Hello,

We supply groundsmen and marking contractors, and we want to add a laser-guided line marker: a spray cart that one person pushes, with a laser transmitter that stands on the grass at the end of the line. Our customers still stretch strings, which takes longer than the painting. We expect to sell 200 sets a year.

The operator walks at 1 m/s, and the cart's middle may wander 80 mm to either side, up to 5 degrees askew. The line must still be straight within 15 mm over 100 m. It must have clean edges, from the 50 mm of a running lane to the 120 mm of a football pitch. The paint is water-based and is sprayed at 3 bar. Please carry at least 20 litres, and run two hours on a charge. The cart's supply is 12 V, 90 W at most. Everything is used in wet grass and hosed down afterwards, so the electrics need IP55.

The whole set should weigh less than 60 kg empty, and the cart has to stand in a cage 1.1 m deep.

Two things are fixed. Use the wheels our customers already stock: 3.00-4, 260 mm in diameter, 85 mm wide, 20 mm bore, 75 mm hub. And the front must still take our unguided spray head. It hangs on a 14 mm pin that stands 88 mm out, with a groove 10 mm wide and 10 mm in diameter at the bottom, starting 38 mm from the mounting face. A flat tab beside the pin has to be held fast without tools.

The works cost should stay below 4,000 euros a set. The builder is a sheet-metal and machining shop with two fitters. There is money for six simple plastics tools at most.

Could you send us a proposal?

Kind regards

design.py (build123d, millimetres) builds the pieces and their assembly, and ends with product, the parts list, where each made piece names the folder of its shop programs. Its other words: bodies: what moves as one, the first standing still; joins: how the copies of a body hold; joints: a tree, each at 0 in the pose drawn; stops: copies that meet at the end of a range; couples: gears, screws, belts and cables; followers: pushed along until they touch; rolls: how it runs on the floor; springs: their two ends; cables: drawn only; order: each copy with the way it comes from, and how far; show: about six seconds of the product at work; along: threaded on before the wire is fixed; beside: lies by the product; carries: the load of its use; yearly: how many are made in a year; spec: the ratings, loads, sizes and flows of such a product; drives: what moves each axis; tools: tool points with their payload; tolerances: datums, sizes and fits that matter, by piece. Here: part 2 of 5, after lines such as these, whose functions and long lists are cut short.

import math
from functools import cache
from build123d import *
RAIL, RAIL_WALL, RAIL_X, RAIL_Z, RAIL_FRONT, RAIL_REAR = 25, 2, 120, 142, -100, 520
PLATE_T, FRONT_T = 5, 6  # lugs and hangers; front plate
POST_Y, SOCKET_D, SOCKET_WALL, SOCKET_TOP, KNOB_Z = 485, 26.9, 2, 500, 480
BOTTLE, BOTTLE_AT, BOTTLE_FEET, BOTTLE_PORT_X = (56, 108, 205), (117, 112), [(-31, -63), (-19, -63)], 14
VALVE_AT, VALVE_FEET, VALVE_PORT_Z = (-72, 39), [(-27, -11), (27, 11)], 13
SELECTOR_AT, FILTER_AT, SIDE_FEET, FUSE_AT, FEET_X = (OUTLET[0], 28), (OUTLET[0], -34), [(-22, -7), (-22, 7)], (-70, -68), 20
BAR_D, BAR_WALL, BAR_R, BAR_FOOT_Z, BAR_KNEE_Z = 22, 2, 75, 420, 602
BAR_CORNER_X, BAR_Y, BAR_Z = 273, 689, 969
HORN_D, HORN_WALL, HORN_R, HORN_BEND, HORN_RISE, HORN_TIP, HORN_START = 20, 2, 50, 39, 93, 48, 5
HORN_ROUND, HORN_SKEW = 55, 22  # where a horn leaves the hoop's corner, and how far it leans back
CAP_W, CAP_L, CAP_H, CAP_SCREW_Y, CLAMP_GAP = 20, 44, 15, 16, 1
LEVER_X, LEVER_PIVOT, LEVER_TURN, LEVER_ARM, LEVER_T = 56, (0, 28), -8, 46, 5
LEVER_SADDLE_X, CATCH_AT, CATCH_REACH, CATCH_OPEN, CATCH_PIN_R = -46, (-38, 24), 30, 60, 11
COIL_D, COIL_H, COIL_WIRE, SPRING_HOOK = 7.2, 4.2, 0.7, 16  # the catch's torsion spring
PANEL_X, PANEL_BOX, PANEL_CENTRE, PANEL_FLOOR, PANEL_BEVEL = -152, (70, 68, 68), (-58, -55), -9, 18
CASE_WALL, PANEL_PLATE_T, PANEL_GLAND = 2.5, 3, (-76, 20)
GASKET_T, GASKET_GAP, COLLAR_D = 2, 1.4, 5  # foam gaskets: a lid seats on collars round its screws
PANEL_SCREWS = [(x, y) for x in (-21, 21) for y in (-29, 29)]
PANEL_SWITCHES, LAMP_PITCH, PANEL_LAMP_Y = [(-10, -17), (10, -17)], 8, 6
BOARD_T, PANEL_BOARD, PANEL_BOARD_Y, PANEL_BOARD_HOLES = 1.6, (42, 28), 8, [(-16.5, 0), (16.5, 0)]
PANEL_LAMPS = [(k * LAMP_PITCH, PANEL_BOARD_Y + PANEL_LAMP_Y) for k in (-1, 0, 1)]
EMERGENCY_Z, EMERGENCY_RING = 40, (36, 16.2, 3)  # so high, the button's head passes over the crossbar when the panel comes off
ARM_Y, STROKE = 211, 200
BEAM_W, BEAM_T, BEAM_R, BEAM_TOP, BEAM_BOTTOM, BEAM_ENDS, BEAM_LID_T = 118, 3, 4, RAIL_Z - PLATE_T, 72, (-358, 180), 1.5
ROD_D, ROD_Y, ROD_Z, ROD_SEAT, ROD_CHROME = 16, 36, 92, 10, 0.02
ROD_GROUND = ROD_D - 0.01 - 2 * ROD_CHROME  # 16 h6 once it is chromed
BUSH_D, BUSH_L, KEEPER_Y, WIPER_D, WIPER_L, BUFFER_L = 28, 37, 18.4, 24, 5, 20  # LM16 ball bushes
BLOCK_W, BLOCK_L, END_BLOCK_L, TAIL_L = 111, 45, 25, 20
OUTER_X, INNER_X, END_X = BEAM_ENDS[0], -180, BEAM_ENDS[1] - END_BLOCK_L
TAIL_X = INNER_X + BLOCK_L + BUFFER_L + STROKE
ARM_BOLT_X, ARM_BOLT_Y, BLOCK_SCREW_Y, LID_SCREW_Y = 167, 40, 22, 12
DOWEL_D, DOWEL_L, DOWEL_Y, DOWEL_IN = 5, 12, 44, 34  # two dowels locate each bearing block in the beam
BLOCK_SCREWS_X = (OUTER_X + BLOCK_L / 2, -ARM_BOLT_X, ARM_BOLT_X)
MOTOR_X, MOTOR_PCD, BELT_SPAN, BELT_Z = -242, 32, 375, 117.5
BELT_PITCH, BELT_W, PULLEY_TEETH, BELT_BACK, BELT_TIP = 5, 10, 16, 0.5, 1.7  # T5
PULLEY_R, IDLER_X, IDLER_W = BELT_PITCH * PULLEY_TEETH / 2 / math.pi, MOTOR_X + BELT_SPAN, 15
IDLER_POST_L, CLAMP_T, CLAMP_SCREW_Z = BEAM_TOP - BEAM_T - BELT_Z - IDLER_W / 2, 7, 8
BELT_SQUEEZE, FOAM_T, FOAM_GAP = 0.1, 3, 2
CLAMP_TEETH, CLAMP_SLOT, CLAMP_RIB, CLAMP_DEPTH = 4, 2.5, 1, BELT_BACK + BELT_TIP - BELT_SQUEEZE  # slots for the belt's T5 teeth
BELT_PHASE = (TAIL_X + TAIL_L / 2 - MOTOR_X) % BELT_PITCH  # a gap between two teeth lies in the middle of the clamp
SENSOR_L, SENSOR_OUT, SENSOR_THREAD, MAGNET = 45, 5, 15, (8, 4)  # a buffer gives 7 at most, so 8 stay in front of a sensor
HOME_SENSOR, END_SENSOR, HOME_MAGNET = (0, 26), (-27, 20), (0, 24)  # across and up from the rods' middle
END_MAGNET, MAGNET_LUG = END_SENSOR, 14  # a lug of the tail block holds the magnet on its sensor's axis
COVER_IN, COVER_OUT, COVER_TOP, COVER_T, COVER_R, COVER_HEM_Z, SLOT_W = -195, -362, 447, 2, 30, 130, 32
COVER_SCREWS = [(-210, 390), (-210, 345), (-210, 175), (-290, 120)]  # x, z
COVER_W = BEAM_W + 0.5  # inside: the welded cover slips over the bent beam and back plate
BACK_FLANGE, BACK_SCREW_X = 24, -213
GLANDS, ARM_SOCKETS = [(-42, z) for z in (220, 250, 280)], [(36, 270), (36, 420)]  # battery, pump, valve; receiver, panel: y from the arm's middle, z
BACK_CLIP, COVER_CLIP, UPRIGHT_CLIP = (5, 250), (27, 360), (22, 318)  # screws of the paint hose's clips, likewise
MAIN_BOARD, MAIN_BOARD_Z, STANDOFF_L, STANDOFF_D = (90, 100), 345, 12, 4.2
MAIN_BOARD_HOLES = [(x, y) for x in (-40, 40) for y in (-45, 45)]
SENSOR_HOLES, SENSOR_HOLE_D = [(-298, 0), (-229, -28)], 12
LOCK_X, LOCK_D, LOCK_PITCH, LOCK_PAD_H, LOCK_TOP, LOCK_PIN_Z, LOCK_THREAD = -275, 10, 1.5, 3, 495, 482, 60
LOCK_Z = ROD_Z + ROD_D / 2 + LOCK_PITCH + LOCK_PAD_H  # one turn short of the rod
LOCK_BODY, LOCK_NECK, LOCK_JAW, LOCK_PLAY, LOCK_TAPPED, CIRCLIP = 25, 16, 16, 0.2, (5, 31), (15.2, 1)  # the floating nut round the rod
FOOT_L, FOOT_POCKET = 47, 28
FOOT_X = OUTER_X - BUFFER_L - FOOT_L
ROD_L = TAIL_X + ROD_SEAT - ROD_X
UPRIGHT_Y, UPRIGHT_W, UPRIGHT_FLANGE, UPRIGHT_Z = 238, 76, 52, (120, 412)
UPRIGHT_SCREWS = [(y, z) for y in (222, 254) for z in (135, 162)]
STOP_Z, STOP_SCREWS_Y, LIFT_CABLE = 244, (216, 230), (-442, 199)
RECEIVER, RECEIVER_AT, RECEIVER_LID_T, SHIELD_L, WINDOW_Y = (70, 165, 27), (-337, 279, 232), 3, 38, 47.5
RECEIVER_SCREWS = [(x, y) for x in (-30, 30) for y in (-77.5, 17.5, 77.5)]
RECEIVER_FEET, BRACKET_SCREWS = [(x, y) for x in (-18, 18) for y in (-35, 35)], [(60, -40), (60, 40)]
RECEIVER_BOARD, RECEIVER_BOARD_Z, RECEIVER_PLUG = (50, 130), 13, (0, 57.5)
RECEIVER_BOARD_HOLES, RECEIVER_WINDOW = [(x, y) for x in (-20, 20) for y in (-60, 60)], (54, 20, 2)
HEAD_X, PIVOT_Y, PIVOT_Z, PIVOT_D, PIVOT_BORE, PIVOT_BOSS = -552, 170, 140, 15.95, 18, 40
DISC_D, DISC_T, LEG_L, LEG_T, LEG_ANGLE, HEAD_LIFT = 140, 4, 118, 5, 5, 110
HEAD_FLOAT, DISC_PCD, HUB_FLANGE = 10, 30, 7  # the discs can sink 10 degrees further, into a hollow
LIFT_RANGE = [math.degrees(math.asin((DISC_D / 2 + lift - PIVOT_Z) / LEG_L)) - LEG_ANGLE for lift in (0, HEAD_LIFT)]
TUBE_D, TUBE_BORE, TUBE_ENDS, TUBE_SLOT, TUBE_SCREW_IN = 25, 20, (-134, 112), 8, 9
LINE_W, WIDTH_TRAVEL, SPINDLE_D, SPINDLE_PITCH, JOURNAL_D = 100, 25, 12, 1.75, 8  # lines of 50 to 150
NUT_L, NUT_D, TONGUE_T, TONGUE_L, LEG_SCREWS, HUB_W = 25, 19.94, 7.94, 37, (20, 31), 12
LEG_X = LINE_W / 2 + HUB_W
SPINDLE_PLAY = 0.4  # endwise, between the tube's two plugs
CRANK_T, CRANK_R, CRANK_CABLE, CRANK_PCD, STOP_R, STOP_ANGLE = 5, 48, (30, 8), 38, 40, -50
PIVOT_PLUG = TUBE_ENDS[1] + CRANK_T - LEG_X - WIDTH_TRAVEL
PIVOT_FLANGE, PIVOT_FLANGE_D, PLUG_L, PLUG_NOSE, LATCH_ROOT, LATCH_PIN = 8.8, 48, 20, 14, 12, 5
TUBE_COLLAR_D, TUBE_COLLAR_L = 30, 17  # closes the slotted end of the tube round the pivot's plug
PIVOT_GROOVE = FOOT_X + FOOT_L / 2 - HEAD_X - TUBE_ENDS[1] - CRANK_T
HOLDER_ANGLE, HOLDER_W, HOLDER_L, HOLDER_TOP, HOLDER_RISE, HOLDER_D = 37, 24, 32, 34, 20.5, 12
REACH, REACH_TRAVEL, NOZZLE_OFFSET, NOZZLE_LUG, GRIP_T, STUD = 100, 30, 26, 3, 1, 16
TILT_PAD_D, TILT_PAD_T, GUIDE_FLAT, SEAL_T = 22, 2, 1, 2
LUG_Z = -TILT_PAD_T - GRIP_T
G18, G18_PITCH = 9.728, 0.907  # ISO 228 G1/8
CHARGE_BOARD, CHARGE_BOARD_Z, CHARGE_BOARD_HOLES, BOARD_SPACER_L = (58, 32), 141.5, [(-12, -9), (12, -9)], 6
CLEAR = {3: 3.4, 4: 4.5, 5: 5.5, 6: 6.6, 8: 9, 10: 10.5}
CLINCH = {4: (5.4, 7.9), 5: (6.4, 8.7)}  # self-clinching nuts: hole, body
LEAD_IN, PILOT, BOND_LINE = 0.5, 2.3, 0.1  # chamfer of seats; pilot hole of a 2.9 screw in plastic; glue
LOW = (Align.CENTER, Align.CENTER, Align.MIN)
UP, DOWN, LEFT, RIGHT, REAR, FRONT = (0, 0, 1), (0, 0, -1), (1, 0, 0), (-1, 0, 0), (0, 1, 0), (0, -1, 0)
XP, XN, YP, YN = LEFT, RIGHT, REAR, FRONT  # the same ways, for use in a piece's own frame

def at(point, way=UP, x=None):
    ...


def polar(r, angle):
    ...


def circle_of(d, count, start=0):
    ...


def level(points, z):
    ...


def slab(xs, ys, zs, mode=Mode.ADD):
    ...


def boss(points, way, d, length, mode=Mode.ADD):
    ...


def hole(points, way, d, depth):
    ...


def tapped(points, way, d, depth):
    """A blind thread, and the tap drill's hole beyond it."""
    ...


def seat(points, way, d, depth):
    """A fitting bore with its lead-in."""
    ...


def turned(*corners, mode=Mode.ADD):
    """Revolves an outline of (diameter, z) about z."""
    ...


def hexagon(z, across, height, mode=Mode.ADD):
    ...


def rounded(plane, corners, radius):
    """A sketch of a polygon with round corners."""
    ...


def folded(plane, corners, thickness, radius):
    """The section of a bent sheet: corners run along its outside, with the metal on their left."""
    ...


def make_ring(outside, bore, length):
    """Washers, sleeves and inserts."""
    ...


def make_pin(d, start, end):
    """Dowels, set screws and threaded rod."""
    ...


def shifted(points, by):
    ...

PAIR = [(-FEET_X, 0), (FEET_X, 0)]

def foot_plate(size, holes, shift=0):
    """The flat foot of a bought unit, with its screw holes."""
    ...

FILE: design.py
def make_water_bottle():
    w, l, h = BOTTLE
    port = [(BOTTLE_PORT_X, -l / 2 - 6, 40)]
    with BuildPart() as bottle:
        with BuildSketch():
            RectangleRounded(w, l, 14)
        extrude(amount=h)
        fillet(bottle.faces().sort_by(Axis.Z)[-1].edges(), 12)
        boss([(-8, 10, h - 10)], UP, 34, 26)  # cap
        boss(port, YP, 14, 10)
        hole(port, YP, 8, 12)
        slab((-37, 0), (-l / 2 - 15, -l / 2 + 4), (0, 4))
        hole(level(BOTTLE_FEET, 0), UP, CLEAR[4], 4)
    return bottle.part


def make_selector_valve():
    with BuildPart() as valve:
        foot_plate((42, 24), SIDE_FEET, -8)
        slab((-12, 12), (-12, 12), (4, 52))
        boss([(0, -28, 40)], YP, 15, 56)
        boss([(0, 0, 40)], XP, 15, 14)
        boss([(0, 0, 52)], UP, 10, 8)
        slab((-4, 4), (-20, 20), (60, 72))  # handle
        hole([(0, -28, 40)], YP, 8, 56)
        hole([(0, 0, 40)], XP, 8, 14)
    return valve.part


def make_line_filter():
    with BuildPart() as body:
        foot_plate((42, 24), SIDE_FEET, -8)
        turned((0, 4), (28, 4), (28, 28), (30, 28), (30, 50), (26, 50), (24, 72), (0, 72))
        boss([(0, -26, 40)], YP, 15, 52)
        hole([(0, -26, 40)], YP, 8, 52)
    return body.part


def make_spray_valve():
    with BuildPart() as valve:
        foot_plate((68, 32), VALVE_FEET)
        slab((-15, 15), (-15, 15), (0, 26))
        boss([(-26, 0, VALVE_PORT_Z)], XP, 15, 52)
        hole([(-26, 0, VALVE_PORT_Z)], XP, 8, 52)
        boss([(0, 0, 26)], UP, 28, 36)  # coil
    return valve.part


def make_fuse_holder():
    with BuildPart() as holder:
        foot_plate((52, 20), PAIR)
        slab((-13, 13), (-9, 9), (4, 30))
        slab((-12, 12), (-7, 7), (30, 41))  # sealing cap over the blade fuse
    return holder.part


# ---------------------------------------------------------------- handlebar
HOOP = [Vector(s * x, y, z) for s, order in ((-1, 1), (1, -1)) for x, y, z in [(RAIL_X, POST_Y, BAR_FOOT_Z), (RAIL_X, POST_Y, BAR_KNEE_Z), (BAR_CORNER_X, BAR_Y, BAR_Z)][::order]]
HOOP_UP = Vector(0, BAR_Y - POST_Y, BAR_Z - BAR_KNEE_Z).normalized()
HOOP_BACK = HOOP_UP.cross(Vector(LEFT))
HORN_PATH = [Vector(0, 0, HORN_START), Vector(0, 0, HORN_RISE), Vector(0, 0, HORN_RISE) + Vector(0, 0, HORN_TIP).rotate(Axis.Y, HORN_BEND)]


def on_corner(side):
    """A horn's frame: z leaves the hoop's corner, x runs down along it."""
    turn = (HOOP[2] - HOOP[1]).get_angle(Vector(LEFT))
    centre = Vector(side * (BAR_CORNER_X - BAR_R * math.tan(math.radians(turn / 2))), BAR_Y, BAR_Z) - HOOP_UP * BAR_R
    (c, s), (ck, sk) = polar(1, HORN_ROUND), polar(1, HORN_SKEW)
    out = Vector(side * s, 0, 0) + HOOP_UP * c
    return at(centre + out * BAR_R, out * ck + HOOP_BACK * sk, Vector(side * c, 0, 0) - HOOP_UP * s)


def on_upright(share):
    """A frame on the right upright's slant: z runs up it, x points behind the hoop."""
    return at(HOOP[1] + (HOOP[2] - HOOP[1]) * share, HOOP[2] - HOOP[1], HOOP_BACK)


def bent_tube(points, radius, d, bore):
    with BuildLine() as path:
        FilletPolyline(*points, radius=radius)
    with BuildSketch(Plane(points[0], z_dir=points[1] - points[0])) as section:
        Circle(d / 2)
        Circle(bore / 2, mode=Mode.SUBTRACT)
    sweep(section.sketch, path.wire())


def make_handlebar():
    with BuildPart() as bar:
        bent_tube(HOOP, BAR_R, BAR_D, BAR_D - 2 * BAR_WALL)
        for side in (-1, 1):
            hole([(side * RAIL_X, POST_Y, KNOB_Z)], REAR, 7, BAR_D)  # the knob's stud passes here, and presses the tube against the front of its socket
    return bar.part


@cache
def make_horn():
    with BuildPart() as horn:
        bent_tube(HORN_PATH, HORN_R, HORN_D, HORN_D - 2 * HORN_WALL)
        hole([(-BAR_D, 0, 0)], XP, BAR_D, 2 * BAR_D)  # coped to the hoop
    return horn.part


@cache
def make_grip():
    with BuildPart() as grip:
        bent_tube([Vector(0, 0, 45), *HORN_PATH[1:]], HORN_R, HORN_D + 6, HORN_D - 0.6)
        boss([HORN_PATH[2]], HORN_PATH[2] - HORN_PATH[1], HORN_D + 6, 3)
    return grip.part


@cache
def make_cable_tie():
    with BuildPart() as tie:
        with BuildSketch() as loop:
            with BuildLine():
                CenterArc((0, 0), BAR_D / 2 + 1.2, 70, 220)
                Polyline(polar(BAR_D / 2 + 1.2, 70), (17.4, 6), (17.4, -6), polar(BAR_D / 2 + 1.2, -70))
            make_face()
            offset(amount=-1.2, mode=Mode.SUBTRACT)
        extrude(amount=1.8, both=True)
        slab((-3, 3), (BAR_D / 2 + 0.5, BAR_D / 2 + 5), (-3, 3))
    return tie.part


def saddle(x):
    """The lower half of a clamp on the crossbar."""
    slab((x - CAP_W / 2, x + CAP_W / 2), (-CAP_L / 2, CAP_L / 2), (-CAP_H - CLAMP_GAP / 2, -CLAMP_GAP / 2))
    hole([(x - CAP_W, 0, 0)], XP, BAR_D, 2 * CAP_W)


def cap_screws(x, z):
    return [(x, s * CAP_SCREW_Y, z) for s in (-1, 1)]


@cache
def make_bar_cap():
    with BuildPart() as cap:
        saddle(0)
        hole(cap_screws(0, 0), DOWN, CLEAR[4], 2 * CAP_H)
        hole(cap_screws(0, -CAP_H - 1), UP, 8, 6.5)
    return cap.part


LEVER_FRAME = Location((*LEVER_PIVOT, -CLAMP_GAP / 2), (0, 0, LEVER_TURN))
CATCH_FRAME = LEVER_FRAME * Pos(*CATCH_AT)
CATCH_PIN = (CATCH_FRAME * Pos(0, -CATCH_PIN_R)).position
CLIP_GROOVE, PIN_HEAD, WIRE_Z = (-5.25, -6), 9, 3
CABLE_SEAT = (LEVER_SADDLE_X - CAP_W / 2, LEVER_PIVOT[1] + LEVER_ARM, LEVER_T + WIRE_Z - CLAMP_GAP / 2)


def make_lever_bracket():
    x, top = LEVER_SADDLE_X - CAP_W / 2, -CLAMP_GAP / 2
    with BuildPart() as bracket:
        extrude(rounded(Plane.XY.offset(top), [(x, 17), (12, 17), (12, 34), (-42, 82), (x, 82)], 3), -CAP_H)
        saddle(LEVER_SADDLE_X)
        slab((x, x + CAP_W), (12, 26), (top - CAP_H, top))
        fillet(bracket.edges().filter_by(Axis.Z).sort_by_distance((x + CAP_W, 17, top))[0], 5.5)
        with BuildSketch(Plane.XY.offset(top)):
            with Locations((x + 6, CABLE_SEAT[1] + 1)):
                RectangleRounded(12, 14, 3)
        extrude(amount=13)
        hole([CABLE_SEAT], XP, 2.5, 12)
        hole([CABLE_SEAT], XP, 5.2, 7)
        hole(cap_screws(LEVER_SADDLE_X, top), DOWN, 4, CAP_H)
        hole([LEVER_FRAME.position, CATCH_FRAME.position], DOWN, 4, CAP_H)
        hole([LEVER_FRAME.position], DOWN, 5.5, 0.8)  # seats of the shoulder screws
        hole([CATCH_FRAME.position], DOWN, 5.5, 0.3)
        hole([CATCH_PIN], DOWN, 2.98, CAP_H)
    return bracket.part


def make_lift_lever():
    with BuildPart() as lever:
        extrude(rounded(Plane.XY, [(-8, -8), (8, -8), (8, 20), (40, 26), (100, 23), (124, 30), (122, 39), (98, 33), (42, 38), (8, LEVER_ARM + 8), (-8, LEVER_ARM + 8)], 4), LEVER_T)
        hole([(0, 0, 0)], UP, 5.1, LEVER_T)
        hole([(0, LEVER_ARM, 0)], UP, 5, LEVER_T)
    return lever.part


@cache
def make_cable_pin():
    """It swivels in the lever or the crank, and a set screw pinches the lift wire in it."""
    high, low = CLIP_GROOVE
    with BuildPart() as pin:
        turned((0, -7.5), (4.35, -7.5), (4.95, -7.2), (4.95, low), (4, low), (4, high), (4.95, high), (4.95, 0), (10, 0), (10, PIN_HEAD), (0, PIN_HEAD))
        hole([(-5, 0, WIRE_Z)], XP, 2, 10)
        tapped([(0, 0, PIN_HEAD)], DOWN, 4, PIN_HEAD - WIRE_Z)
    return pin.part


def make_lift_catch():
    with BuildPart() as catch:
        with BuildSketch():
            Circle(8)
            for angle, length in ((0, CATCH_REACH), (-120, 26)):  # nose and thumb piece
                with Locations(polar((length - 4) / 2, angle)):
                    SlotCenterToCenter(length - 4, 8, rotation=angle)
        extrude(amount=LEVER_T)
        hole([(0, 0, 0)], UP, 5.1, LEVER_T)
        hole([(SPRING_HOOK, 0, 0)], UP, 1.5, LEVER_T)
    return catch.part


def spring_leg(reach, angle, side, z):
    """A leg that leaves the coil on one side and ends so far from its middle: its root and its tip."""
    return Vector(*polar(COIL_D / 2, angle - side * math.degrees(math.acos(COIL_D / 2 / reach))), z), Vector(*polar(reach, angle), z)


SPRING_LEGS = [spring_leg(15, -76.5, 1, COIL_H - COIL_WIRE / 2), spring_leg(SPRING_HOOK, 1.8, -1, COIL_WIRE / 2)]  # on the catch's pin; hooked into its nose


def make_catch_spring():
    """Five coils, wound up by 45 degrees as they sit: the catch drops in by itself."""
    with BuildPart() as spring:
        add(make_ring(COIL_D + COIL_WIRE, COIL_D - COIL_WIRE, COIL_H))
        for root, tip in SPRING_LEGS:
            boss([root], tip - root, 0.96 * COIL_WIRE, (tip - root).length)
        boss([tip + Vector(0, 0, COIL_WIRE / 2)], DOWN, COIL_WIRE, 4)
    return spring.part


def gasket(size, radius, screws):
    with BuildPart() as foam:
        with BuildSketch():
            RectangleRounded(*size, radius)
            Rectangle(size[0] - 7, size[1] - 7, mode=Mode.SUBTRACT)
            with Locations(*screws):
                Circle(4.7)
                Circle(COLLAR_D / 2, mode=Mode.SUBTRACT)
        extrude(amount=GASKET_T)
    return foam.part


PANEL_PLATE = (PANEL_BOX[0] - PANEL_BEVEL, PANEL_BOX[1])
PANEL_TOP = PANEL_FLOOR + PANEL_BOX[2]
PLATE_CENTRE = (PANEL_CENTRE[0] - PANEL_BEVEL / 2, PANEL_CENTRE[1])
PANEL_BOARD_AT = (PLATE_CENTRE[0], PLATE_CENTRE[1] + PANEL_BOARD_Y, PANEL_TOP - 5 - BOARD_T)


def make_panel_case():
    (x0, x1), (y0, y1) = [(c - s / 2, c + s / 2) for c, s in zip(PANEL_CENTRE, PANEL_BOX)]
    screws, posts = shifted(PANEL_SCREWS, PLATE_CENTRE), shifted(PANEL_BOARD_HOLES, PANEL_BOARD_AT)
    w = CASE_WALL
    with BuildPart() as case:
        with BuildSketch(Plane.XZ.offset(-y0)):
            Polygon((x0, PANEL_FLOOR), (x1, PANEL_FLOOR), (x1, PANEL_TOP - PANEL_BEVEL), (x1 - PANEL_BEVEL, PANEL_TOP), (x0, PANEL_TOP), align=None)
        extrude(amount=-PANEL_BOX[1])
        slab((-40, CAP_W / 2), (-38, -19), (-CAP_H - CLAMP_GAP / 2, -CLAMP_GAP / 2))
        saddle(0)
        with BuildSketch(Plane.XZ.offset(-y0 - w)):
            Polygon((x0 + w, PANEL_FLOOR + w), (x1 - w, PANEL_FLOOR + w), (x1 - w, PANEL_TOP - PANEL_BEVEL - 1), (x1 - PANEL_BEVEL - 3.5, PANEL_TOP), (x0 + w, PANEL_TOP), align=None)
        extrude(amount=2 * w - PANEL_BOX[1], mode=Mode.SUBTRACT)
        boss(level(screws, PANEL_TOP), DOWN, 7.4, 14)
        boss(level(posts, PANEL_BOARD_AT[2]), DOWN, 7, PANEL_BOARD_AT[2] - PANEL_FLOOR)
        boss(level(screws, PANEL_TOP), UP, COLLAR_D, GASKET_GAP)
        hole(level(screws, PANEL_TOP + GASKET_GAP) + level(posts, PANEL_BOARD_AT[2]), DOWN, PILOT, 11)
        hole([(PANEL_GLAND[0], y0, PANEL_GLAND[1])], YP, 12.2, w)
        hole([(PLATE_CENTRE[0], y1, EMERGENCY_Z)], YN, 16.2, w)
        hole(cap_screws(0, 0), DOWN, 4, 2 * CAP_H)
        hole(cap_screws(0, -CAP_H - CLAMP_GAP / 2), UP, 5, CAP_H)
    return case.part


def make_panel_plate():
    with BuildPart() as plate:
        with BuildSketch():
            RectangleRounded(*PANEL_PLATE, 2)
        extrude(amount=PANEL_PLATE_T)
        hole(level(PANEL_SCREWS + PANEL_LAMPS, 0), UP, 3.2, PANEL_PLATE_T)
        hole(level(PANEL_SWITCHES, 0), UP, 6.2, PANEL_PLATE_T)
    return plate.part


def make_panel_gasket():
    return gasket(PANEL_PLATE, 2, PANEL_SCREWS)


def make_emergency_button():
    """Its flange seats on the yellow ring; z = 0 is the case's outside."""
    t = EMERGENCY_RING[2]
    with BuildPart() as button:
        turned((0, -20), (14, -20), (14, -10), (16, -10), (16, t), (24, t), (24, t + 4), (18, t + 4), (18, t + 10), (30, t + 12), (30, t + 17), (24, t + 22), (0, t + 22))
        for x in (-3, 3):
            slab((x - 0.4, x + 0.4), (-1.5, 1.5), (-24, -20))
    return button.part


@cache
def make_lamp_lens():
    with BuildPart() as lens:
        turned((0, -3), (2.6, -3), (2.9, -2.6), (2.9, 0), (5, 0), (4.4, 0.9), (2, 1.4), (0, 1.4))
    return lens.part


def bare_board(size, holes):
    with BuildPart() as board:
        Box(*size, BOARD_T, align=LOW)
        hole(level(holes, 0), UP, 3.2, BOARD_T)
    return board.part


def make_panel_board():
    return bare_board(PANEL_BOARD, PANEL_BOARD_HOLES)


def make_main_board():
    return bare_board(MAIN_BOARD, MAIN_BOARD_HOLES)


def make_receiver_board():
    return bare_board(RECEIVER_BOARD, RECEIVER_BOARD_HOLES)


def make_charge_board():
    return bare_board(CHARGE_BOARD, CHARGE_BOARD_HOLES)


# ---------------------------------------------------------------- arm: beam, guides and drive
BLOCK_TOP, BLOCK_BOTTOM = BEAM_TOP - BEAM_T - ROD_Z, BEAM_BOTTOM - ROD_Z  # blocks lie with z along the rods, y up, about the rods' middle
RODS, KEEPERS = [(-ROD_Y, 0), (ROD_Y, 0)], [(-KEEPER_Y, 0), (KEEPER_Y, 0)]
BLOCK_SCREWS = [(x, s * BLOCK_SCREW_Y) for x in BLOCK_SCREWS_X for s in (-1, 1)]
LID_SCREWS = [(x, s * LID_SCREW_Y) for x in BLOCK_SCREWS_X for s in (-1, 1)]
BLOCK_DOWELS = [(x + DOWEL_IN, s * DOWEL_Y) for x in (OUTER_X, INNER_X) for s in (-1, 1)]
ARM_BOLTS = [(s * ARM_BOLT_X, t * ARM_BOLT_Y) for s in (-1, 1) for t in (-1, 1)]
MOTOR_SCREWS, BACK_SCREWS = shifted(circle_of(MOTOR_PCD, 4, 45), (MOTOR_X, 0)), [(BACK_SCREW_X, -ROD_Y), (BACK_SCREW_X, ROD_Y)]
KEY_HOLES = [(TAIL_X + TAIL_L / 2, BEAM_W / 2, BELT_Z + s * CLAMP_SCREW_Z) for s in (-1, 1)]


def make_beam():
    y = BEAM_W / 2
    with BuildPart() as beam:
        extrude(folded(Plane.YZ.offset(BEAM_ENDS[0]), [(y, BEAM_BOTTOM), (y, BEAM_TOP), (-y, BEAM_TOP), (-y, BEAM_BOTTOM)], BEAM_T, BEAM_R), BEAM_ENDS[1] - BEAM_ENDS[0])
        for points, d in ((BLOCK_SCREWS, CLEAR[5]), (ARM_BOLTS, CLEAR[8]), (MOTOR_SCREWS, CLEAR[4]), ([(MOTOR_X, 0)], 25.2), (BACK_SCREWS, CLINCH[5][0]),
                          (BLOCK_DOWELS, DOWEL_D + 0.02), ([(LOCK_X, ROD_Y)], LOCK_NECK + 0.3), (SENSOR_HOLES, SENSOR_HOLE_D)):
            hole(level(points, BEAM_TOP), DOWN, d, BEAM_T)
        with BuildSketch(Plane.XY.offset(BEAM_TOP)):
            with Locations((IDLER_X, 0)):
                SlotOverall(16, 5.6)  # the square neck of the idler's bolt slides here to tension the belt
        extrude(amount=-BEAM_T, mode=Mode.SUBTRACT)
        hole([(COVER_SCREWS[-1][0], -y, COVER_SCREWS[-1][1])], YP, CLINCH[4][0], BEAM_W)
        hole(KEY_HOLES, YN, 6, BEAM_T)  # a key reaches the belt clamp here
    return beam.part


def make_beam_lid():
    with BuildPart() as lid:
        with BuildSketch():
            with Locations((sum(BEAM_ENDS) / 2, 0)):
                RectangleRounded(BEAM_ENDS[1] - BEAM_ENDS[0], BEAM_W, 2)
        extrude(amount=BEAM_LID_T)
        hole(level(LID_SCREWS, 0), UP, CLEAR[4], BEAM_LID_T)
    return lid.part


def make_string_lug():
    with BuildPart() as lug:
        extrude(rounded(Plane.XY, [(-12, -24), (30, -24), (125, -11), (125, 11), (30, 24), (-12, 24)], 8), PLATE_T)
        hole([(0, -LID_SCREW_Y, 0), (0, LID_SCREW_Y, 0)], UP, CLEAR[4], PLATE_T)
        hole([(112, 0, 0)], UP, 10.5, PLATE_T)
    return lug.part


def beam_block(length, screws_z, bolts):
    """A block that fills the beam, with the threads for its top and its lid."""
    x = BLOCK_W / 2
    with BuildSketch() as section:
        Polygon((-x, BLOCK_BOTTOM), (x, BLOCK_BOTTOM), (x, BLOCK_TOP - 3), (x - 3, BLOCK_TOP), (3 - x, BLOCK_TOP), (-x, BLOCK_TOP - 3), align=None)
    extrude(section.sketch, length)
    tapped([(s * BLOCK_SCREW_Y, BLOCK_TOP, screws_z) for s in (-1, 1)], YN, 5, 11)
    tapped([(s * LID_SCREW_Y, BLOCK_BOTTOM, screws_z) for s in (-1, 1)], YP, 4, 10)
    if bolts:
        tapped([(s * ARM_BOLT_Y, BLOCK_TOP, screws_z) for s in (-1, 1)], YN, 8, 14)


def bush_seats():
    seat(level(RODS, BLOCK_L), DOWN, BUSH_D, BUSH_L)
    hole(level(RODS, BLOCK_L), DOWN, ROD_D + 2, BLOCK_L)
    tapped(level(KEEPERS, BLOCK_L), DOWN, 5, 10)
    hole([(s * DOWEL_Y, BLOCK_TOP, DOWEL_IN) for s in (-1, 1)], YN, DOWEL_D - 0.02, DOWEL_L - 1)


def sensor_seat(spot, back, way):
    hole([(*spot, back)], way, 8, BLOCK_L)
    hole([(*spot, back)], way, 11, BLOCK_L - SENSOR_THREAD)


def make_outer_block():
    with BuildPart() as block:
        beam_block(BLOCK_L, BLOCK_L / 2, False)
        bush_seats()
        seat(level(RODS, 0), UP, WIPER_D, WIPER_L)
        tapped([(0, 0, 0)], UP, 6, 14)  # buffer
        sensor_seat(HOME_SENSOR, BLOCK_L, DOWN)
    return block.part


def make_inner_block():
    with BuildPart() as block:
        beam_block(BLOCK_L, -ARM_BOLT_X - INNER_X, True)
        bush_seats()
        tapped([(0, 0, BLOCK_L)], DOWN, 6, 14)  # buffer
        sensor_seat(END_SENSOR, 0, UP)
        with BuildSketch():
            with Locations((0, BLOCK_TOP)):
                RectangleRounded(32, 56, 7)  # way for the belt
        extrude(amount=BLOCK_L, mode=Mode.SUBTRACT)
    return block.part


def make_end_block():
    with BuildPart() as block:
        beam_block(END_BLOCK_L, ARM_BOLT_X - END_X, True)
    return block.part


@cache
def make_guide_rod():
    with BuildPart() as rod:
        turned((0, 0), (ROD_D - 2, 0), (ROD_GROUND, 1), (ROD_GROUND, ROD_L - 1), (ROD_D - 2, ROD_L), (0, ROD_L))
        tapped([(0, 0, 0)], UP, 8, 18)
        tapped([(0, 0, ROD_L)], DOWN, 8, 18)
    return rod.part


BELT_Y, CLAMP_FACE = BELT_Z - ROD_Z, round(PULLEY_R + BELT_BACK, 2)
CLAMP_SCREWS = [(BELT_Y + s * CLAMP_SCREW_Z, TAIL_L / 2) for s in (-1, 1)]


def make_tail_block():
    near, far, top = END_MAGNET[0] + MAGNET_LUG / 2, END_MAGNET[0] - MAGNET_LUG / 2, END_MAGNET[1] + MAGNET_LUG / 2
    with BuildPart() as block:
        with BuildSketch() as section:
            Polygon((-50, -12), (50, -12), (50, 12), (CLAMP_FACE + 8, 12), (CLAMP_FACE + 8, 38), (CLAMP_FACE, 38), (CLAMP_FACE, 9),
                    (near, 9), (near, top), (far, top), (far, 12), (-50, 12), align=None)
            fillet([v for v in section.vertices() if v.Y < top + 1], 3.2)
        extrude(amount=TAIL_L)
        seat(level(RODS, 0), UP, ROD_D + 0.02, ROD_SEAT)
        hole(level(RODS, 0), UP, CLEAR[8], TAIL_L)
        hole([(CLAMP_FACE, y, z) for y, z in CLAMP_SCREWS], XP, CLEAR[3], 8)
        hole([(*END_MAGNET, 0)], UP, MAGNET[0] + 0.1, MAGNET[1])
    return block.part


def make_belt_clamp():
    """Its lands seat on the tail block, and the ribs in its groove stand between the belt's teeth."""
    with BuildPart() as clamp:
        with BuildSketch():
            RectangleRounded(TAIL_L, 2 * CLAMP_SCREW_Z + 9, 2)
        extrude(amount=CLAMP_T)
        Box(TAIL_L, BELT_W + 0.6, CLAMP_DEPTH - CLAMP_RIB, align=LOW, mode=Mode.SUBTRACT)
        with BuildSketch():
            with GridLocations(BELT_PITCH, 0, CLAMP_TEETH, 1):
                SlotCenterToCenter(BELT_W, CLAMP_SLOT, rotation=90)
        extrude(amount=CLAMP_DEPTH, mode=Mode.SUBTRACT)
        hole([(0, -CLAMP_SCREW_Z, 0), (0, CLAMP_SCREW_Z, 0)], UP, 3, CLAMP_T)
    return clamp.part


def make_idler_post():
    with BuildPart() as post:
        add(make_ring(12, 5.2, IDLER_POST_L))
        hole([(0, 0, IDLER_POST_L)], DOWN, 7.5, 1.5)  # clears the bolt's neck
    return post.part


def make_idler_bolt():
    with BuildPart() as bolt:  # DIN 603
        turned((0, -35), (4, -35), (5, -34.5), (5, -3.5), (0, -3.5))
        slab((-2.5, 2.5), (-2.5, 2.5), (-3.5, 0))
        turned((0, 0), (13, 0), (11, 1.4), (6, 2.6), (0, 3))
    return bolt.part


@cache
def make_ball_bush():
    with BuildPart() as bush:
        add(make_ring(BUSH_D, ROD_D, BUSH_L))
        chamfer([e for e in bush.edges().filter_by(GeomType.CIRCLE) if e.radius > ROD_D / 2 + 1], 0.4)
    return bush.part


@cache
def make_wiper():
    with BuildPart() as wiper:
        turned((ROD_GROUND, 0), (WIPER_D, 0), (WIPER_D, WIPER_L), (ROD_D + 3, WIPER_L), (ROD_GROUND, 1.5))
    return wiper.part


@cache
def make_buffer():
    with BuildPart() as buffer:
        turned((0, -12), (6, -12), (6, 0), (20, 0), (20, BUFFER_L - 2), (16, BUFFER_L), (0, BUFFER_L))
    return buffer.part


def make_home_sensor():
    return make_pin(8, 0, SENSOR_L)


def make_motor():
    with BuildPart() as motor:
        turned((0, -118), (38, -118), (38, -104), (41.8, -104), (41.8, -38), (41, -38), (41, -37), (42, -37), (42, 0), (25, 0), (25, 2.5), (8.2, 2.5), (8.2, -8), (0, -8))
        slab((-7.5, 7.5), (-11, -6), (-123, -118))  # plug of motor and encoder
        hole(level(circle_of(MOTOR_PCD, 4, 45), 0), DOWN, 4, 8)
    return motor.part


def make_motor_shaft():
    with BuildPart() as shaft:
        boss([(0, 0, -8)], UP, 8, 30)
        slab((3, 5), (-4, 4), (6, 22), Mode.SUBTRACT)
    return shaft.part


def toothed_rim(phase):
    """The teeth and flanges of a T5 pulley, about z = 0; the teeth are turned so far along the pitch circle."""
    Cylinder(PULLEY_R - BELT_BACK, IDLER_W - 3)
    with PolarLocations(PULLEY_R - 1.2, PULLEY_TEETH, 180 / PULLEY_TEETH + math.degrees(phase / PULLEY_R)):
        Box(2.2, 3.1, IDLER_W - 3, mode=Mode.SUBTRACT)
    boss([(0, 0, -IDLER_W / 2), (0, 0, IDLER_W / 2 - 1.5)], UP, 28, 1.5)


def make_drive_pulley():
    with BuildPart() as pulley:
        toothed_rim(BELT_PHASE)
        boss([(0, 0, -IDLER_W / 2)], DOWN, 18, 6)
        Cylinder(4, 40, mode=Mode.SUBTRACT)
        hole([(0, 0, -IDLER_W / 2 - 3)], XP, 4, 10)
    return pulley.part


def make_idler():
    with BuildPart() as idler:
        toothed_rim(-BELT_PHASE)
        Cylinder(8, IDLER_W - 4, mode=Mode.SUBTRACT)
        Cylinder(6.5, IDLER_W, mode=Mode.SUBTRACT)
    return idler.part


def make_idler_bearings():
    with BuildPart() as bearings:
        Cylinder(4, IDLER_W)
        Cylinder(8, IDLER_W - 4)
        Cylinder(2.5, IDLER_W, mode=Mode.SUBTRACT)
    return bearings.part


def belt_point(run, height):
    """So far along the belt's pitch line from the top of the drive pulley, and so high outside it."""
    half = BELT_SPAN + math.pi * PULLEY_R
    if run >= half:
        x, y = belt_point(run - half, height)
        return BELT_SPAN - x, -y
    if run <= BELT_SPAN:
        return run, PULLEY_R + height
    x, y = polar(PULLEY_R + height, 90 - math.degrees((run - BELT_SPAN) / PULLEY_R))
    return BELT_SPAN + x, y


def make_belt():
    tooth = [(-1.3, -BELT_BACK), (-0.9, -BELT_TIP), (0.9, -BELT_TIP), (1.3, -BELT_BACK)]
    teeth = 2 * BELT_SPAN // BELT_PITCH + PULLEY_TEETH
    with BuildPart() as belt:
        with BuildSketch(Plane.XY.offset(-BELT_W / 2)):
            with Locations((BELT_SPAN / 2, 0)):
                SlotCenterToCenter(BELT_SPAN, 2 * CLAMP_FACE)
            Polygon(*[belt_point(BELT_PHASE + (k + 0.5) * BELT_PITCH + u, h) for k in range(teeth) for u, h in tooth][::-1], align=None, mode=Mode.SUBTRACT)
        extrude(amount=BELT_W)
    return belt.part


def make_lock_nut():
    """It hangs from the beam clear of the rod. The spindle lifts it until the rod is pinched between pad and bore, so the ball bushes carry none of that force."""
    (root, t), (low, high), hang = CIRCLIP, LOCK_TAPPED, BEAM_TOP - ROD_Z
    top, shoulder = hang + 4, hang - BEAM_T - 1
    with BuildPart() as nut:
        turned((0, -LOCK_JAW), (LOCK_BODY, -LOCK_JAW), (LOCK_BODY, shoulder), (LOCK_NECK, shoulder), (LOCK_NECK, hang - 0.1), (root, hang - 0.1), (root, hang + t), (LOCK_NECK, hang + t),
               (LOCK_NECK, top - LEAD_IN), (LOCK_NECK - 2 * LEAD_IN, top), (CLEAR[10], top), (CLEAR[10], high), (LOCK_D, high), (LOCK_D, low), (0, low))
        hole([(-LOCK_BODY, 0, 0)], XP, ROD_D + 2 * LOCK_PLAY, 2 * LOCK_BODY)
    return nut.part


def make_circlip():
    """DIN 471."""
    root, t = CIRCLIP
    with BuildPart() as clip:
        add(make_ring(root + 4.4, root, t))
        slab((-5, 5), (-root / 2 - 3.7, -root / 2), (0, t))
        slab((-1.6, 1.6), (-root, 0), (0, t), Mode.SUBTRACT)
    return clip.part


def make_lock_spindle():
    length = LOCK_TOP - LOCK_Z
    with BuildPart() as spindle:
        turned((0, 0), (LOCK_D - 2, 0), (LOCK_D, 1), (LOCK_D, length - 1), (LOCK_D - 2, length), (0, length))
        hole([(0, 0, 0)], UP, 5, 8)
        hole([(0, -LOCK_D, LOCK_PIN_Z - LOCK_Z)], YP, 3, 2 * LOCK_D)
    return spindle.part


def make_lock_pad():
    with BuildPart() as pad:
        turned((0, -LOCK_PAD_H), (8, -LOCK_PAD_H), (8, 0), (4.95, 0), (4.95, 5.5), (4.4, 6), (0, 6))
    return pad.part


def make_t_handle():
    with BuildPart() as handle:
        boss([(-39, 0, 11)], XP, 14, 78)
        fillet(handle.edges().filter_by(GeomType.CIRCLE), 4)
        turned((0, -27), (16, -27), (21, 8), (0, 8))
        hole([(0, 0, 0)], DOWN, LOCK_D, 27)
        hole([(0, -15, LOCK_PIN_Z - LOCK_TOP)], YP, 3, 30)
    return handle.part

# ---------------------------------------------------------------- arm: housing
def make_back_plate():
    y, tip, top, bend = BEAM_W / 2, COVER_IN - BACK_FLANGE, COVER_TOP - COVER_T - FOAM_GAP, BEAM_T + BEAM_R
    with BuildPart() as plate:
        extrude(folded(Plane.XY.offset(top), [(tip, -y), (COVER_IN, -y), (COVER_IN, y), (tip, y)], BEAM_T, BEAM_R), BEAM_TOP + 14 - top)
        extrude(folded(Plane.XZ, [(tip, BEAM_TOP), (COVER_IN, BEAM_TOP), (COVER_IN, BEAM_TOP + 20)], BEAM_T, BEAM_R), y - bend - 4, both=True)
        hole(level(BACK_SCREWS, BEAM_TOP), UP, CLEAR[5], BEAM_T)
        hole([(x, -y, z) for x, z in COVER_SCREWS[:-1]], YP, CLINCH[4][0], BEAM_W)
        hole([(COVER_IN, *p) for p in GLANDS], XN, 12.2, BEAM_T)
        hole([(COVER_IN, *p) for p in ARM_SOCKETS], XN, 16.2, BEAM_T)
        hole([(COVER_IN, *BACK_CLIP)], XN, CLINCH[4][0], BEAM_T)
        hole([(COVER_IN, *p) for p in shifted(MAIN_BOARD_HOLES, (0, MAIN_BOARD_Z))], XN, STANDOFF_D, BEAM_T)
    return plate.part


CORNER = (COVER_OUT + COVER_R, COVER_TOP - COVER_R)  # centre of the housing's round corner: x, z


def make_cover_wrap():
    with BuildPart() as wrap:
        extrude(folded(Plane.XZ, [(COVER_IN, COVER_TOP), (COVER_OUT, COVER_TOP), (COVER_OUT, COVER_HEM_Z)], COVER_T, COVER_R - COVER_T), COVER_W / 2, both=True)
        slab((COVER_OUT, CORNER[0]), (-SLOT_W / 2, SLOT_W / 2), (CORNER[1], COVER_TOP), Mode.SUBTRACT)
        hole([(CORNER[0], 0, COVER_TOP)], DOWN, SLOT_W, COVER_T)
        hole([(COVER_OUT, 0, CORNER[1])], XP, SLOT_W, COVER_T)
        hole([(LOCK_X, ROD_Y, COVER_TOP)], DOWN, 14, COVER_T)
        hole([(COVER_OUT, *COVER_CLIP)], XP, CLINCH[4][0], COVER_T)
    return wrap.part


@cache
def make_cover_cheek():
    with BuildPart() as cheek:
        with BuildSketch() as outline:
            with Locations((COVER_OUT, BEAM_BOTTOM - 2)):
                Rectangle(COVER_IN - COVER_OUT, COVER_TOP - BEAM_BOTTOM + 2, align=Align.MIN)
            fillet([v for v in outline.vertices() if v.X == COVER_OUT], COVER_R)
        extrude(amount=COVER_T)
        hole(level(COVER_SCREWS, 0), UP, CLEAR[4], COVER_T)
    return cheek.part


def make_slot_seal():
    x, z, lap = COVER_OUT + COVER_T, COVER_TOP - COVER_T, SLOT_W / 2 + 8
    with BuildPart() as seal:
        extrude(folded(Plane.XZ, [(CORNER[0] + lap, z), (x, z), (x, CORNER[1] - lap)], 2, COVER_R - COVER_T - 2), lap, both=True)
    return seal.part


@cache
def make_foam_strip():
    """Stuck inside the cover; the back plate's top and the beam's end press a third of it in."""
    with BuildPart() as strip:
        Box(9, COVER_W, FOAM_T, align=LOW)
    return strip.part


@cache
def make_corner_seal():
    """Fills a bend relief at the foot of the back plate."""
    y, bend = BEAM_W / 2, BEAM_T + BEAM_R
    with BuildPart() as seal:
        with BuildSketch():
            with Locations((y - bend - 7.5, BEAM_TOP - bend)):
                Rectangle(bend + 8 + COVER_W / 2 - y, bend + 20, align=Align.MIN)
            with Locations((0, BEAM_TOP - 30)):
                RectangleRounded(BEAM_W, 60, bend, mode=Mode.SUBTRACT)
        extrude(amount=12)
    return seal.part


# ---------------------------------------------------------------- arm: foot block, upright and receiver
PIVOT = (PIVOT_Y - ARM_Y, PIVOT_Z - ROD_Z)
STOP_PIN = shifted([polar(STOP_R, STOP_ANGLE)], PIVOT)[0]


def make_foot_block():
    r = PIVOT_BOSS / 2
    front, rear = [UPRIGHT_Y - ARM_Y + s * (UPRIGHT_W / 2 - BEAM_T - BEAM_R) for s in (-1, 1)]
    with BuildPart() as block:
        with BuildSketch() as outline:
            Polygon((PIVOT[0] - r, -18), (rear, -18), (rear, 83), (front, 83), (front, 25), (PIVOT[0] + r, 25), (PIVOT[0] + r, PIVOT[1]), (PIVOT[0] - r, PIVOT[1]), align=None)
            fillet([v for v in outline.vertices() if v.Y != PIVOT[1]], 6.5)
            with Locations(PIVOT):
                Circle(r)
        extrude(amount=FOOT_L)
        with BuildSketch(Plane.XY.offset(FOOT_L)):
            with Locations(((front + rear) / 2 + 3, 50)):
                RectangleRounded(40, 54, 8)
        extrude(amount=-FOOT_POCKET, mode=Mode.SUBTRACT)  # lightening pocket
        seat(level(RODS, FOOT_L), DOWN, ROD_D + 0.02, ROD_SEAT)
        hole(level(RODS, 0), UP, CLEAR[8], FOOT_L)
        seat([(*PIVOT, 0)], UP, PIVOT_BORE, FOOT_L)
        seat([(*PIVOT, FOOT_L)], DOWN, PIVOT_BORE, FOOT_L)
        hole([(*PIVOT, FOOT_L / 2)], YP, 10, r + 1)  # index plunger
        hole([(*HOME_MAGNET, FOOT_L)], DOWN, MAGNET[0] + 0.1, MAGNET[1])
        hole([(*PIVOT, FOOT_L / 2)], XN, 5, r + 1)  # the head's transport lock
        hole([(*STOP_PIN, 0)], UP, 5.98, 13)
        tapped(level(shifted(UPRIGHT_SCREWS, (-ARM_Y, -ROD_Z)), 0), UP, 6, 11)
    return block.part


def make_upright():
    """A channel; the origin lies on the floor under the middle of its back."""
    y, (low, top) = UPRIGHT_W / 2, UPRIGHT_Z
    with BuildPart() as upright:
        extrude(folded(Plane.XY.offset(low), [(UPRIGHT_FLANGE, y), (0, y), (0, -y), (UPRIGHT_FLANGE, -y)], BEAM_T, BEAM_R), top - low)
        with BuildSketch(Plane.XZ):
            Polygon((20, top), (UPRIGHT_FLANGE, top - 80), (UPRIGHT_FLANGE, top), align=None)
        extrude(amount=y, both=True, mode=Mode.SUBTRACT)
        with BuildSketch(Plane.YZ):
            with Locations((0, top - 40)):
                SlotOverall(24, 8, rotation=90)
        extrude(amount=BEAM_T, mode=Mode.SUBTRACT)
        hole([(0, p - UPRIGHT_Y, z) for p, z in UPRIGHT_SCREWS], XP, CLEAR[6], BEAM_T)
        hole([(0, p - UPRIGHT_Y, STOP_Z) for p in STOP_SCREWS_Y], XP, CLEAR[4], BEAM_T)
        hole([(0, ARM_Y + UPRIGHT_CLIP[0] - UPRIGHT_Y, UPRIGHT_CLIP[1])], XP, CLINCH[4][0], BEAM_T)
        hole([(RECEIVER_AT[0] - u - FOOT_X + BEAM_T, y, RECEIVER_AT[2] + v) for u, v in BRACKET_SCREWS], YN, CLEAR[5], BEAM_T)
    return upright.part


STOP_W, STOP_H = 21, 14


def make_cable_stop():
    """The origin lies on the lift cable, under the block."""
    back, rear = FOOT_X - BEAM_T - LIFT_CABLE[0], STOP_SCREWS_Y[1] + 7 - LIFT_CABLE[1]
    with BuildPart() as stop:
        with BuildSketch() as outline:
            Polygon((back, -9), (back, rear), (back - 7, rear), (back - 7, 9), (back - STOP_W, 9), (back - STOP_W, -9), align=None)
            fillet(outline.vertices().group_by(Axis.X)[0] + [v for v in outline.vertices() if (v.X, v.Y) == (back - 7, 9)], 3.2)
        extrude(amount=STOP_H)
        hole([(0, 0, 0)], UP, 6, STOP_H)
        hole([(back, y - LIFT_CABLE[1], STOP_H / 2) for y in STOP_SCREWS_Y], XN, CLEAR[4], 7)
    return stop.part


def make_cable_adjuster():
    with BuildPart() as adjuster:
        turned((2.5, -18), (6, -18), (6, 0), (10, 0), (10, 12), (5.2, 12), (5.2, 3), (2.5, 3))
    return adjuster.part


def make_receiver_bracket():
    with BuildPart() as bracket:
        extrude(rounded(Plane.XY, [(-30, -45), (72, -52), (72, 52), (-30, 45)], 6), BEAM_T)
        hole(level(RECEIVER_FEET, 0), UP, 3.2, BEAM_T)
        hole(level(BRACKET_SCREWS, 0), UP, CLEAR[5], BEAM_T)
    return bracket.part


RECEIVER_RIM = RECEIVER[2] - RECEIVER_LID_T
RECEIVER_GLAND = (0, RECEIVER[1] / 2, RECEIVER_BOARD_Z + 1)


def make_receiver_case():
    with BuildPart() as case:
        with BuildSketch():
            RectangleRounded(*RECEIVER[:2], 5)
        extrude(amount=RECEIVER_RIM - GASKET_GAP)
        offset(amount=-CASE_WALL, openings=case.faces().sort_by(Axis.Z)[-1])
        boss(level(RECEIVER_SCREWS, 0), UP, 7.4, RECEIVER_RIM - GASKET_GAP)
        boss(level(RECEIVER_SCREWS, 0), UP, COLLAR_D, RECEIVER_RIM)
        boss(level(RECEIVER_BOARD_HOLES, 0), UP, 7, RECEIVER_BOARD_Z)
        boss(level(RECEIVER_FEET, 0), UP, 7, 10.5)
        hole(level(RECEIVER_SCREWS, RECEIVER_RIM), DOWN, PILOT, 13)
        hole(level(RECEIVER_BOARD_HOLES, RECEIVER_BOARD_Z), DOWN, PILOT, 10)
        hole(level(RECEIVER_FEET, 0), UP, PILOT, 8.5)
        hole([RECEIVER_GLAND], YN, 12.2, CASE_WALL)
    return case.part


def make_receiver_gasket():
    return gasket(RECEIVER[:2], 5, RECEIVER_SCREWS)


def make_receiver_lid():
    w, h, t = RECEIVER_WINDOW
    with BuildPart() as lid:
        with BuildSketch():
            RectangleRounded(*RECEIVER[:2], 5)
            with Locations((0, WINDOW_Y)):
                Rectangle(w - 4, h - 6, mode=Mode.SUBTRACT)
        extrude(amount=RECEIVER_LID_T)
        slab((-w / 2 - 0.3, w / 2 + 0.3), (WINDOW_Y - h / 2 - 0.3, WINDOW_Y + h / 2 + 0.3), (RECEIVER_LID_T - t, RECEIVER_LID_T), Mode.SUBTRACT)
        hole(level(RECEIVER_SCREWS, 0), UP, 3.2, RECEIVER_LID_T)
    return lid.part


@cache
def pane(size):
    with BuildPart() as window:
        with BuildSketch():
            RectangleRounded(*size[:2], 1)
        extrude(amount=size[2])
    return window.part


def make_receiver_window():
    return pane(RECEIVER_WINDOW)


def make_sun_shield():
    size = RECEIVER[0]
    with BuildPart() as shield:
        with BuildSketch():
            RectangleRounded(size, size, 5)
        extrude(amount=SHIELD_L)
        offset(amount=-2, openings=shield.faces().sort_by(Axis.Z)[-1])
        for y in (-11, 11):
            slab((1 - size / 2, size / 2 - 1), (y - 1, y + 1), (0, SHIELD_L))  # louvres
        slab((-25, 25), (-7, 7), (0, 2), Mode.SUBTRACT)
        hole([(x, y - WINDOW_Y, 0) for x, y in RECEIVER_SCREWS if y > 0], UP, 3.2, 2)
    return shield.part


# ---------------------------------------------------------------- spray head: z runs along the cross tube, x along the legs
CRANK_SCREWS = [polar(CRANK_PCD / 2, a) for a in (130, 230)]
SPINDLE_ENDS = (TUBE_ENDS[0] + PLUG_L + SPINDLE_PLAY / 2, LEG_X + WIDTH_TRAVEL - SPINDLE_PLAY / 2)
PLUG_D = TUBE_BORE - 0.06


@cache
def make_hinge_bush():
    with BuildPart() as bush:
        turned((16, 1), (24, 1), (24, 0), (PIVOT_BORE, 0), (PIVOT_BORE, -11), (16, -11))
    return bush.part


def make_index_plunger():
    """The origin lies at the end of its thread."""
    with BuildPart() as body:
        turned((0, 0), (8.8, 0), (10, 0.6), (10, 17), (0, 17))
        hexagon(17, 13, 6)
        hole([(0, 0, 0)], UP, LATCH_PIN + 0.06, 23)
    return body.part


def make_plunger_pin():
    with BuildPart() as pin:
        turned((0, -LATCH_PIN), (LATCH_PIN - 0.8, -LATCH_PIN), (LATCH_PIN, 0.4 - LATCH_PIN), (LATCH_PIN, 23), (13, 23), (13, 30), (21, 35), (21, 39), (14, 43), (0, 43))
    return pin.part


LATCH_GROOVE = [PIVOT_GROOVE + s * (LATCH_PIN / 2 + 0.2) for s in (-1, 1)]


def make_head_pivot():
    """Its nose lifts the plunger's pin, which drops into the square groove: the head turns freely, and comes off only when the knob is pulled."""
    tip, (low, high) = PIVOT_FLANGE + FOOT_L + 3, LATCH_GROOVE
    with BuildPart() as pivot:
        turned((0, -PIVOT_PLUG), (PLUG_D - 1, -PIVOT_PLUG), (PLUG_D, 0.5 - PIVOT_PLUG), (PLUG_D, 0), (PIVOT_FLANGE_D, 0), (PIVOT_FLANGE_D, PIVOT_FLANGE), (PIVOT_D, PIVOT_FLANGE),
               (PIVOT_D, low), (LATCH_ROOT, low), (LATCH_ROOT, high), (PIVOT_D, high), (PIVOT_D, tip - 5), (LATCH_ROOT - 1, tip), (0, tip))
        hole([(0, 0, -PIVOT_PLUG)], UP, JOURNAL_D + 0.05, 9)
        hole(level(CRANK_SCREWS, 0), UP, 4, PIVOT_FLANGE)
        tapped([(0, -TUBE_BORE / 2, -CRANK_T - TUBE_SCREW_IN + 2)], YP, 4, 8)
    return pivot.part


def make_lift_crank():
    ends = [STOP_ANGLE - LEG_ANGLE - a for a in (LIFT_RANGE[0] - HEAD_FLOAT, LIFT_RANGE[1])]
    with BuildPart() as crank:
        with BuildSketch() as outline:
            with BuildLine():
                rim = CenterArc((0, 0), CRANK_R, ends[1] - 12, CRANK_CABLE[1] + 32 - ends[1])
                Polyline(rim @ 1, (0, 0), rim @ 0)
            make_face()
            fillet([v for v in outline.vertices() if v.X or v.Y], 5)
            Circle(PIVOT_FLANGE_D / 2)
            SlotArc(CenterArc((0, 0), STOP_R, ends[1], ends[0] - ends[1], mode=Mode.PRIVATE), 6.2, mode=Mode.SUBTRACT)  # both ends of the lift
        extrude(amount=CRANK_T)
        hole([(0, 0, 0)], UP, TUBE_BORE + 0.2, CRANK_T)
        hole(level(CRANK_SCREWS, 0), UP, CLEAR[4], CRANK_T)
        hole([(*polar(*CRANK_CABLE), 0)], UP, 5, CRANK_T)
    return crank.part


TUBE_SCREWS = (TUBE_ENDS[0] + TUBE_SCREW_IN, TUBE_ENDS[1] - TUBE_SCREW_IN + 2)
TUBE_GROOVE, SLOT_END = (TUBE_D - 1.6, 5.4), HOLDER_W / 2 - 1


def make_cross_tube():
    low, high = TUBE_ENDS
    d, w = TUBE_GROOVE
    with BuildPart() as tube:
        turned((TUBE_BORE, low), (TUBE_D, low), (TUBE_D, -w / 2), (d, -w / 2), (d, w / 2), (TUBE_D, w / 2), (TUBE_D, high), (TUBE_BORE, high))
        with BuildSketch(Plane.YZ):
            with Locations((0, SLOT_END + 100), (0, -SLOT_END - 100)):
                SlotCenterToCenter(200, TUBE_SLOT, rotation=90)  # the nuts' tongues run in these
        extrude(amount=TUBE_D, mode=Mode.SUBTRACT)
        hole([(0, 0, z) for z in TUBE_SCREWS], YN, CLEAR[4], TUBE_D)
    return tube.part


def make_tube_collar():
    """z = 0 is the tube's end."""
    bore, low = TUBE_D + 0.06, -TUBE_COLLAR_L
    with BuildPart() as collar:
        turned((bore + 2 * LEAD_IN, low), (TUBE_COLLAR_D, low), (TUBE_COLLAR_D, 0), (bore, 0), (bore, low + LEAD_IN))
        hole([(0, 0, TUBE_SCREWS[1] - TUBE_ENDS[1])], YN, CLEAR[4], TUBE_COLLAR_D)
    return collar.part


def make_end_plug():
    with BuildPart() as plug:
        turned((JOURNAL_D + 0.05, -PLUG_NOSE), (14, -PLUG_NOSE), (15, 0.5 - PLUG_NOSE), (15, -2), (TUBE_D, -2), (TUBE_D, 0), (PLUG_D, 0), (PLUG_D, PLUG_L - 0.5), (PLUG_D - 1, PLUG_L), (JOURNAL_D + 0.05, PLUG_L))
        hole([(0, 0, TUBE_SCREW_IN)], YN, 4, TUBE_D)
    return plug.part


SPINDLE_TIPS, SPINDLE_NECK = (TUBE_ENDS[0] - PLUG_NOSE, SPINDLE_ENDS[1] + 7), (9.4, 8)


def make_width_spindle():
    """M12 right-hand on the outer half, left-hand on the inner; a 4 mm hexagon key turns it."""
    (a, b), (start, end), (neck, half), j = SPINDLE_ENDS, SPINDLE_TIPS, SPINDLE_NECK, JOURNAL_D - 0.02
    with BuildPart() as spindle:
        turned((0, start), (j - 1, start), (j, start + 0.5), (j, a), (SPINDLE_D - 2, a), (SPINDLE_D, a + 1), (SPINDLE_D, -half), (neck, -half), (neck, half), (SPINDLE_D, half),
               (SPINDLE_D, b - 1), (SPINDLE_D - 2, b), (j, b), (j, end - 0.5), (j - 1, end), (0, end))
        hexagon(start, 4, 5, Mode.SUBTRACT)
        hole([(0, 0, start)], UP, 4, 7)
    return spindle.part


def width_nut():
    """z = 0 is the face that carries the leg."""
    with BuildPart() as nut:
        with BuildSketch() as outline:
            Circle(NUT_D / 2)
            Rectangle(TONGUE_L, TONGUE_T, align=(Align.MIN, Align.CENTER))
            with Locations(*[(NUT_D / 2 + 4, s * (TONGUE_T / 2 + 3.2)) for s in (-1, 1)]):
                SlotCenterToCenter(10, 6.4, mode=Mode.SUBTRACT)  # reliefs clear the edges of the tube's slot
        extrude(amount=-NUT_L)
        hole([(0, 0, 0)], DOWN, SPINDLE_D, NUT_L)
        tapped([(r, 0, 0) for r in LEG_SCREWS], DOWN, 4, 10)
    return nut.part


def make_right_hand_nut():
    return width_nut()


def make_left_hand_nut():
    return width_nut()


@cache
def make_disc_leg():
    root = TUBE_D / 2 + 1.5
    with BuildPart() as leg:
        with BuildSketch():
            with BuildLine():
                Line((root, -9), (root, 9))
                ThreePointArc((root, 9), (LEG_L / 2, 17), (LEG_L, 9))
                ThreePointArc((LEG_L, 9), (LEG_L + 9, 0), (LEG_L, -9))
                ThreePointArc((LEG_L, -9), (LEG_L / 2, -4), (root, -9))
            make_face()
        extrude(amount=LEG_T)
        hole([(r, 0, 0) for r in LEG_SCREWS], UP, CLEAR[4], LEG_T)
        hole([(LEG_L, 0, 0)], UP, 6, LEG_T)
    return leg.part


@cache
def make_guide_disc():
    with BuildPart() as disc:
        add(make_ring(DISC_D, 20, DISC_T))
        hole(level(circle_of(DISC_PCD, 3), 0), UP, CLEAR[3], DISC_T)
    return disc.part


@cache
def make_disc_hub():
    with BuildPart() as hub:
        back = DISC_T + HUB_FLANGE
        turned((8.05, 0), (18.9, 0), (19.9, 0.5), (19.9, DISC_T), (40, DISC_T), (40, back), (16, back), (16, HUB_W - 0.3), (8.05, HUB_W - 0.3))
        hole(level(circle_of(DISC_PCD, 3), back), DOWN, 3, HUB_FLANGE)
    return hub.part


def make_holder_block():
    r = HOLDER_L / 2
    with BuildPart() as block:
        extrude(rounded(Plane.XY, [(-r, -21), (r, -21), (r, HOLDER_TOP), (-r, HOLDER_TOP)], 6), HOLDER_W / 2, both=True)
        seat([(0, 0, HOLDER_W / 2)], DOWN, TUBE_D + 0.1, HOLDER_W)
        hole([(-r, HOLDER_RISE, 0)], XP, HOLDER_D + 0.1, HOLDER_L)
        hole([(0, HOLDER_RISE, 0)], YP, 5, HOLDER_TOP)
        hole([(0, 0, 0)], YN, 5, HOLDER_TOP)
    return block.part


BAR_STOP, BAR_FLAT, GUIDE_END = HOLDER_L / 2 + REACH_TRAVEL, 15, REACH_TRAVEL + 5


def make_holder_bar():
    with BuildPart() as bar:
        turned((0, -BAR_STOP), (HOLDER_D, -BAR_STOP), (HOLDER_D, REACH + 7), (HOLDER_D - 2, REACH + 8), (0, REACH + 8))
        tapped([(0, 0, -BAR_STOP)], UP, 6, 12)
        slab((-HOLDER_D, 0), (-HOLDER_D, HOLDER_D), (REACH - BAR_FLAT, REACH + 9), Mode.SUBTRACT)
        slab((-HOLDER_D, HOLDER_D), (-HOLDER_D, GUIDE_FLAT - HOLDER_D / 2), (-GUIDE_END, GUIDE_END), Mode.SUBTRACT)  # the knob bears here, and sets the nozzle upright
        hole([(0, 0, REACH)], XP, 5, HOLDER_D)
        hole([(-HOLDER_D, 0, BAR_STOP + 1.5)], XP, 3, 2 * HOLDER_D)
    return bar.part


def make_tilt_pad():
    """Widens the bar's flat for the friction washer; its square end bears on the flat's shoulder."""
    r, end = TILT_PAD_D / 2, BAR_FLAT - 0.1
    with BuildPart() as pad:
        with BuildSketch():
            Circle(r)
            Polygon(polar(r, -65), (end, -HOLDER_D / 2), (end, HOLDER_D / 2), polar(r, 65), align=None)
        extrude(amount=TILT_PAD_T)
        hole([(0, 0, 0)], UP, 5.3, TILT_PAD_T)
    return pad.part


def make_nozzle_block():
    """The origin lies on its tilt axis; y is up."""
    with BuildPart() as block:
        with BuildSketch():
            with Locations((NOZZLE_OFFSET, 0)):
                RectangleRounded(22, 28, 2)
        extrude(amount=10, both=True)
        with BuildSketch(Plane.XY.offset(LUG_Z)):
            with Locations((9, 0)):
                SlotCenterToCenter(18, 28)
        extrude(amount=-NOZZLE_LUG)
        hole([(0, 0, LUG_Z)], DOWN, CLEAR[5], NOZZLE_LUG)
        hole([(NOZZLE_OFFSET, -14, 0)], YP, G18, 28)
    return block.part
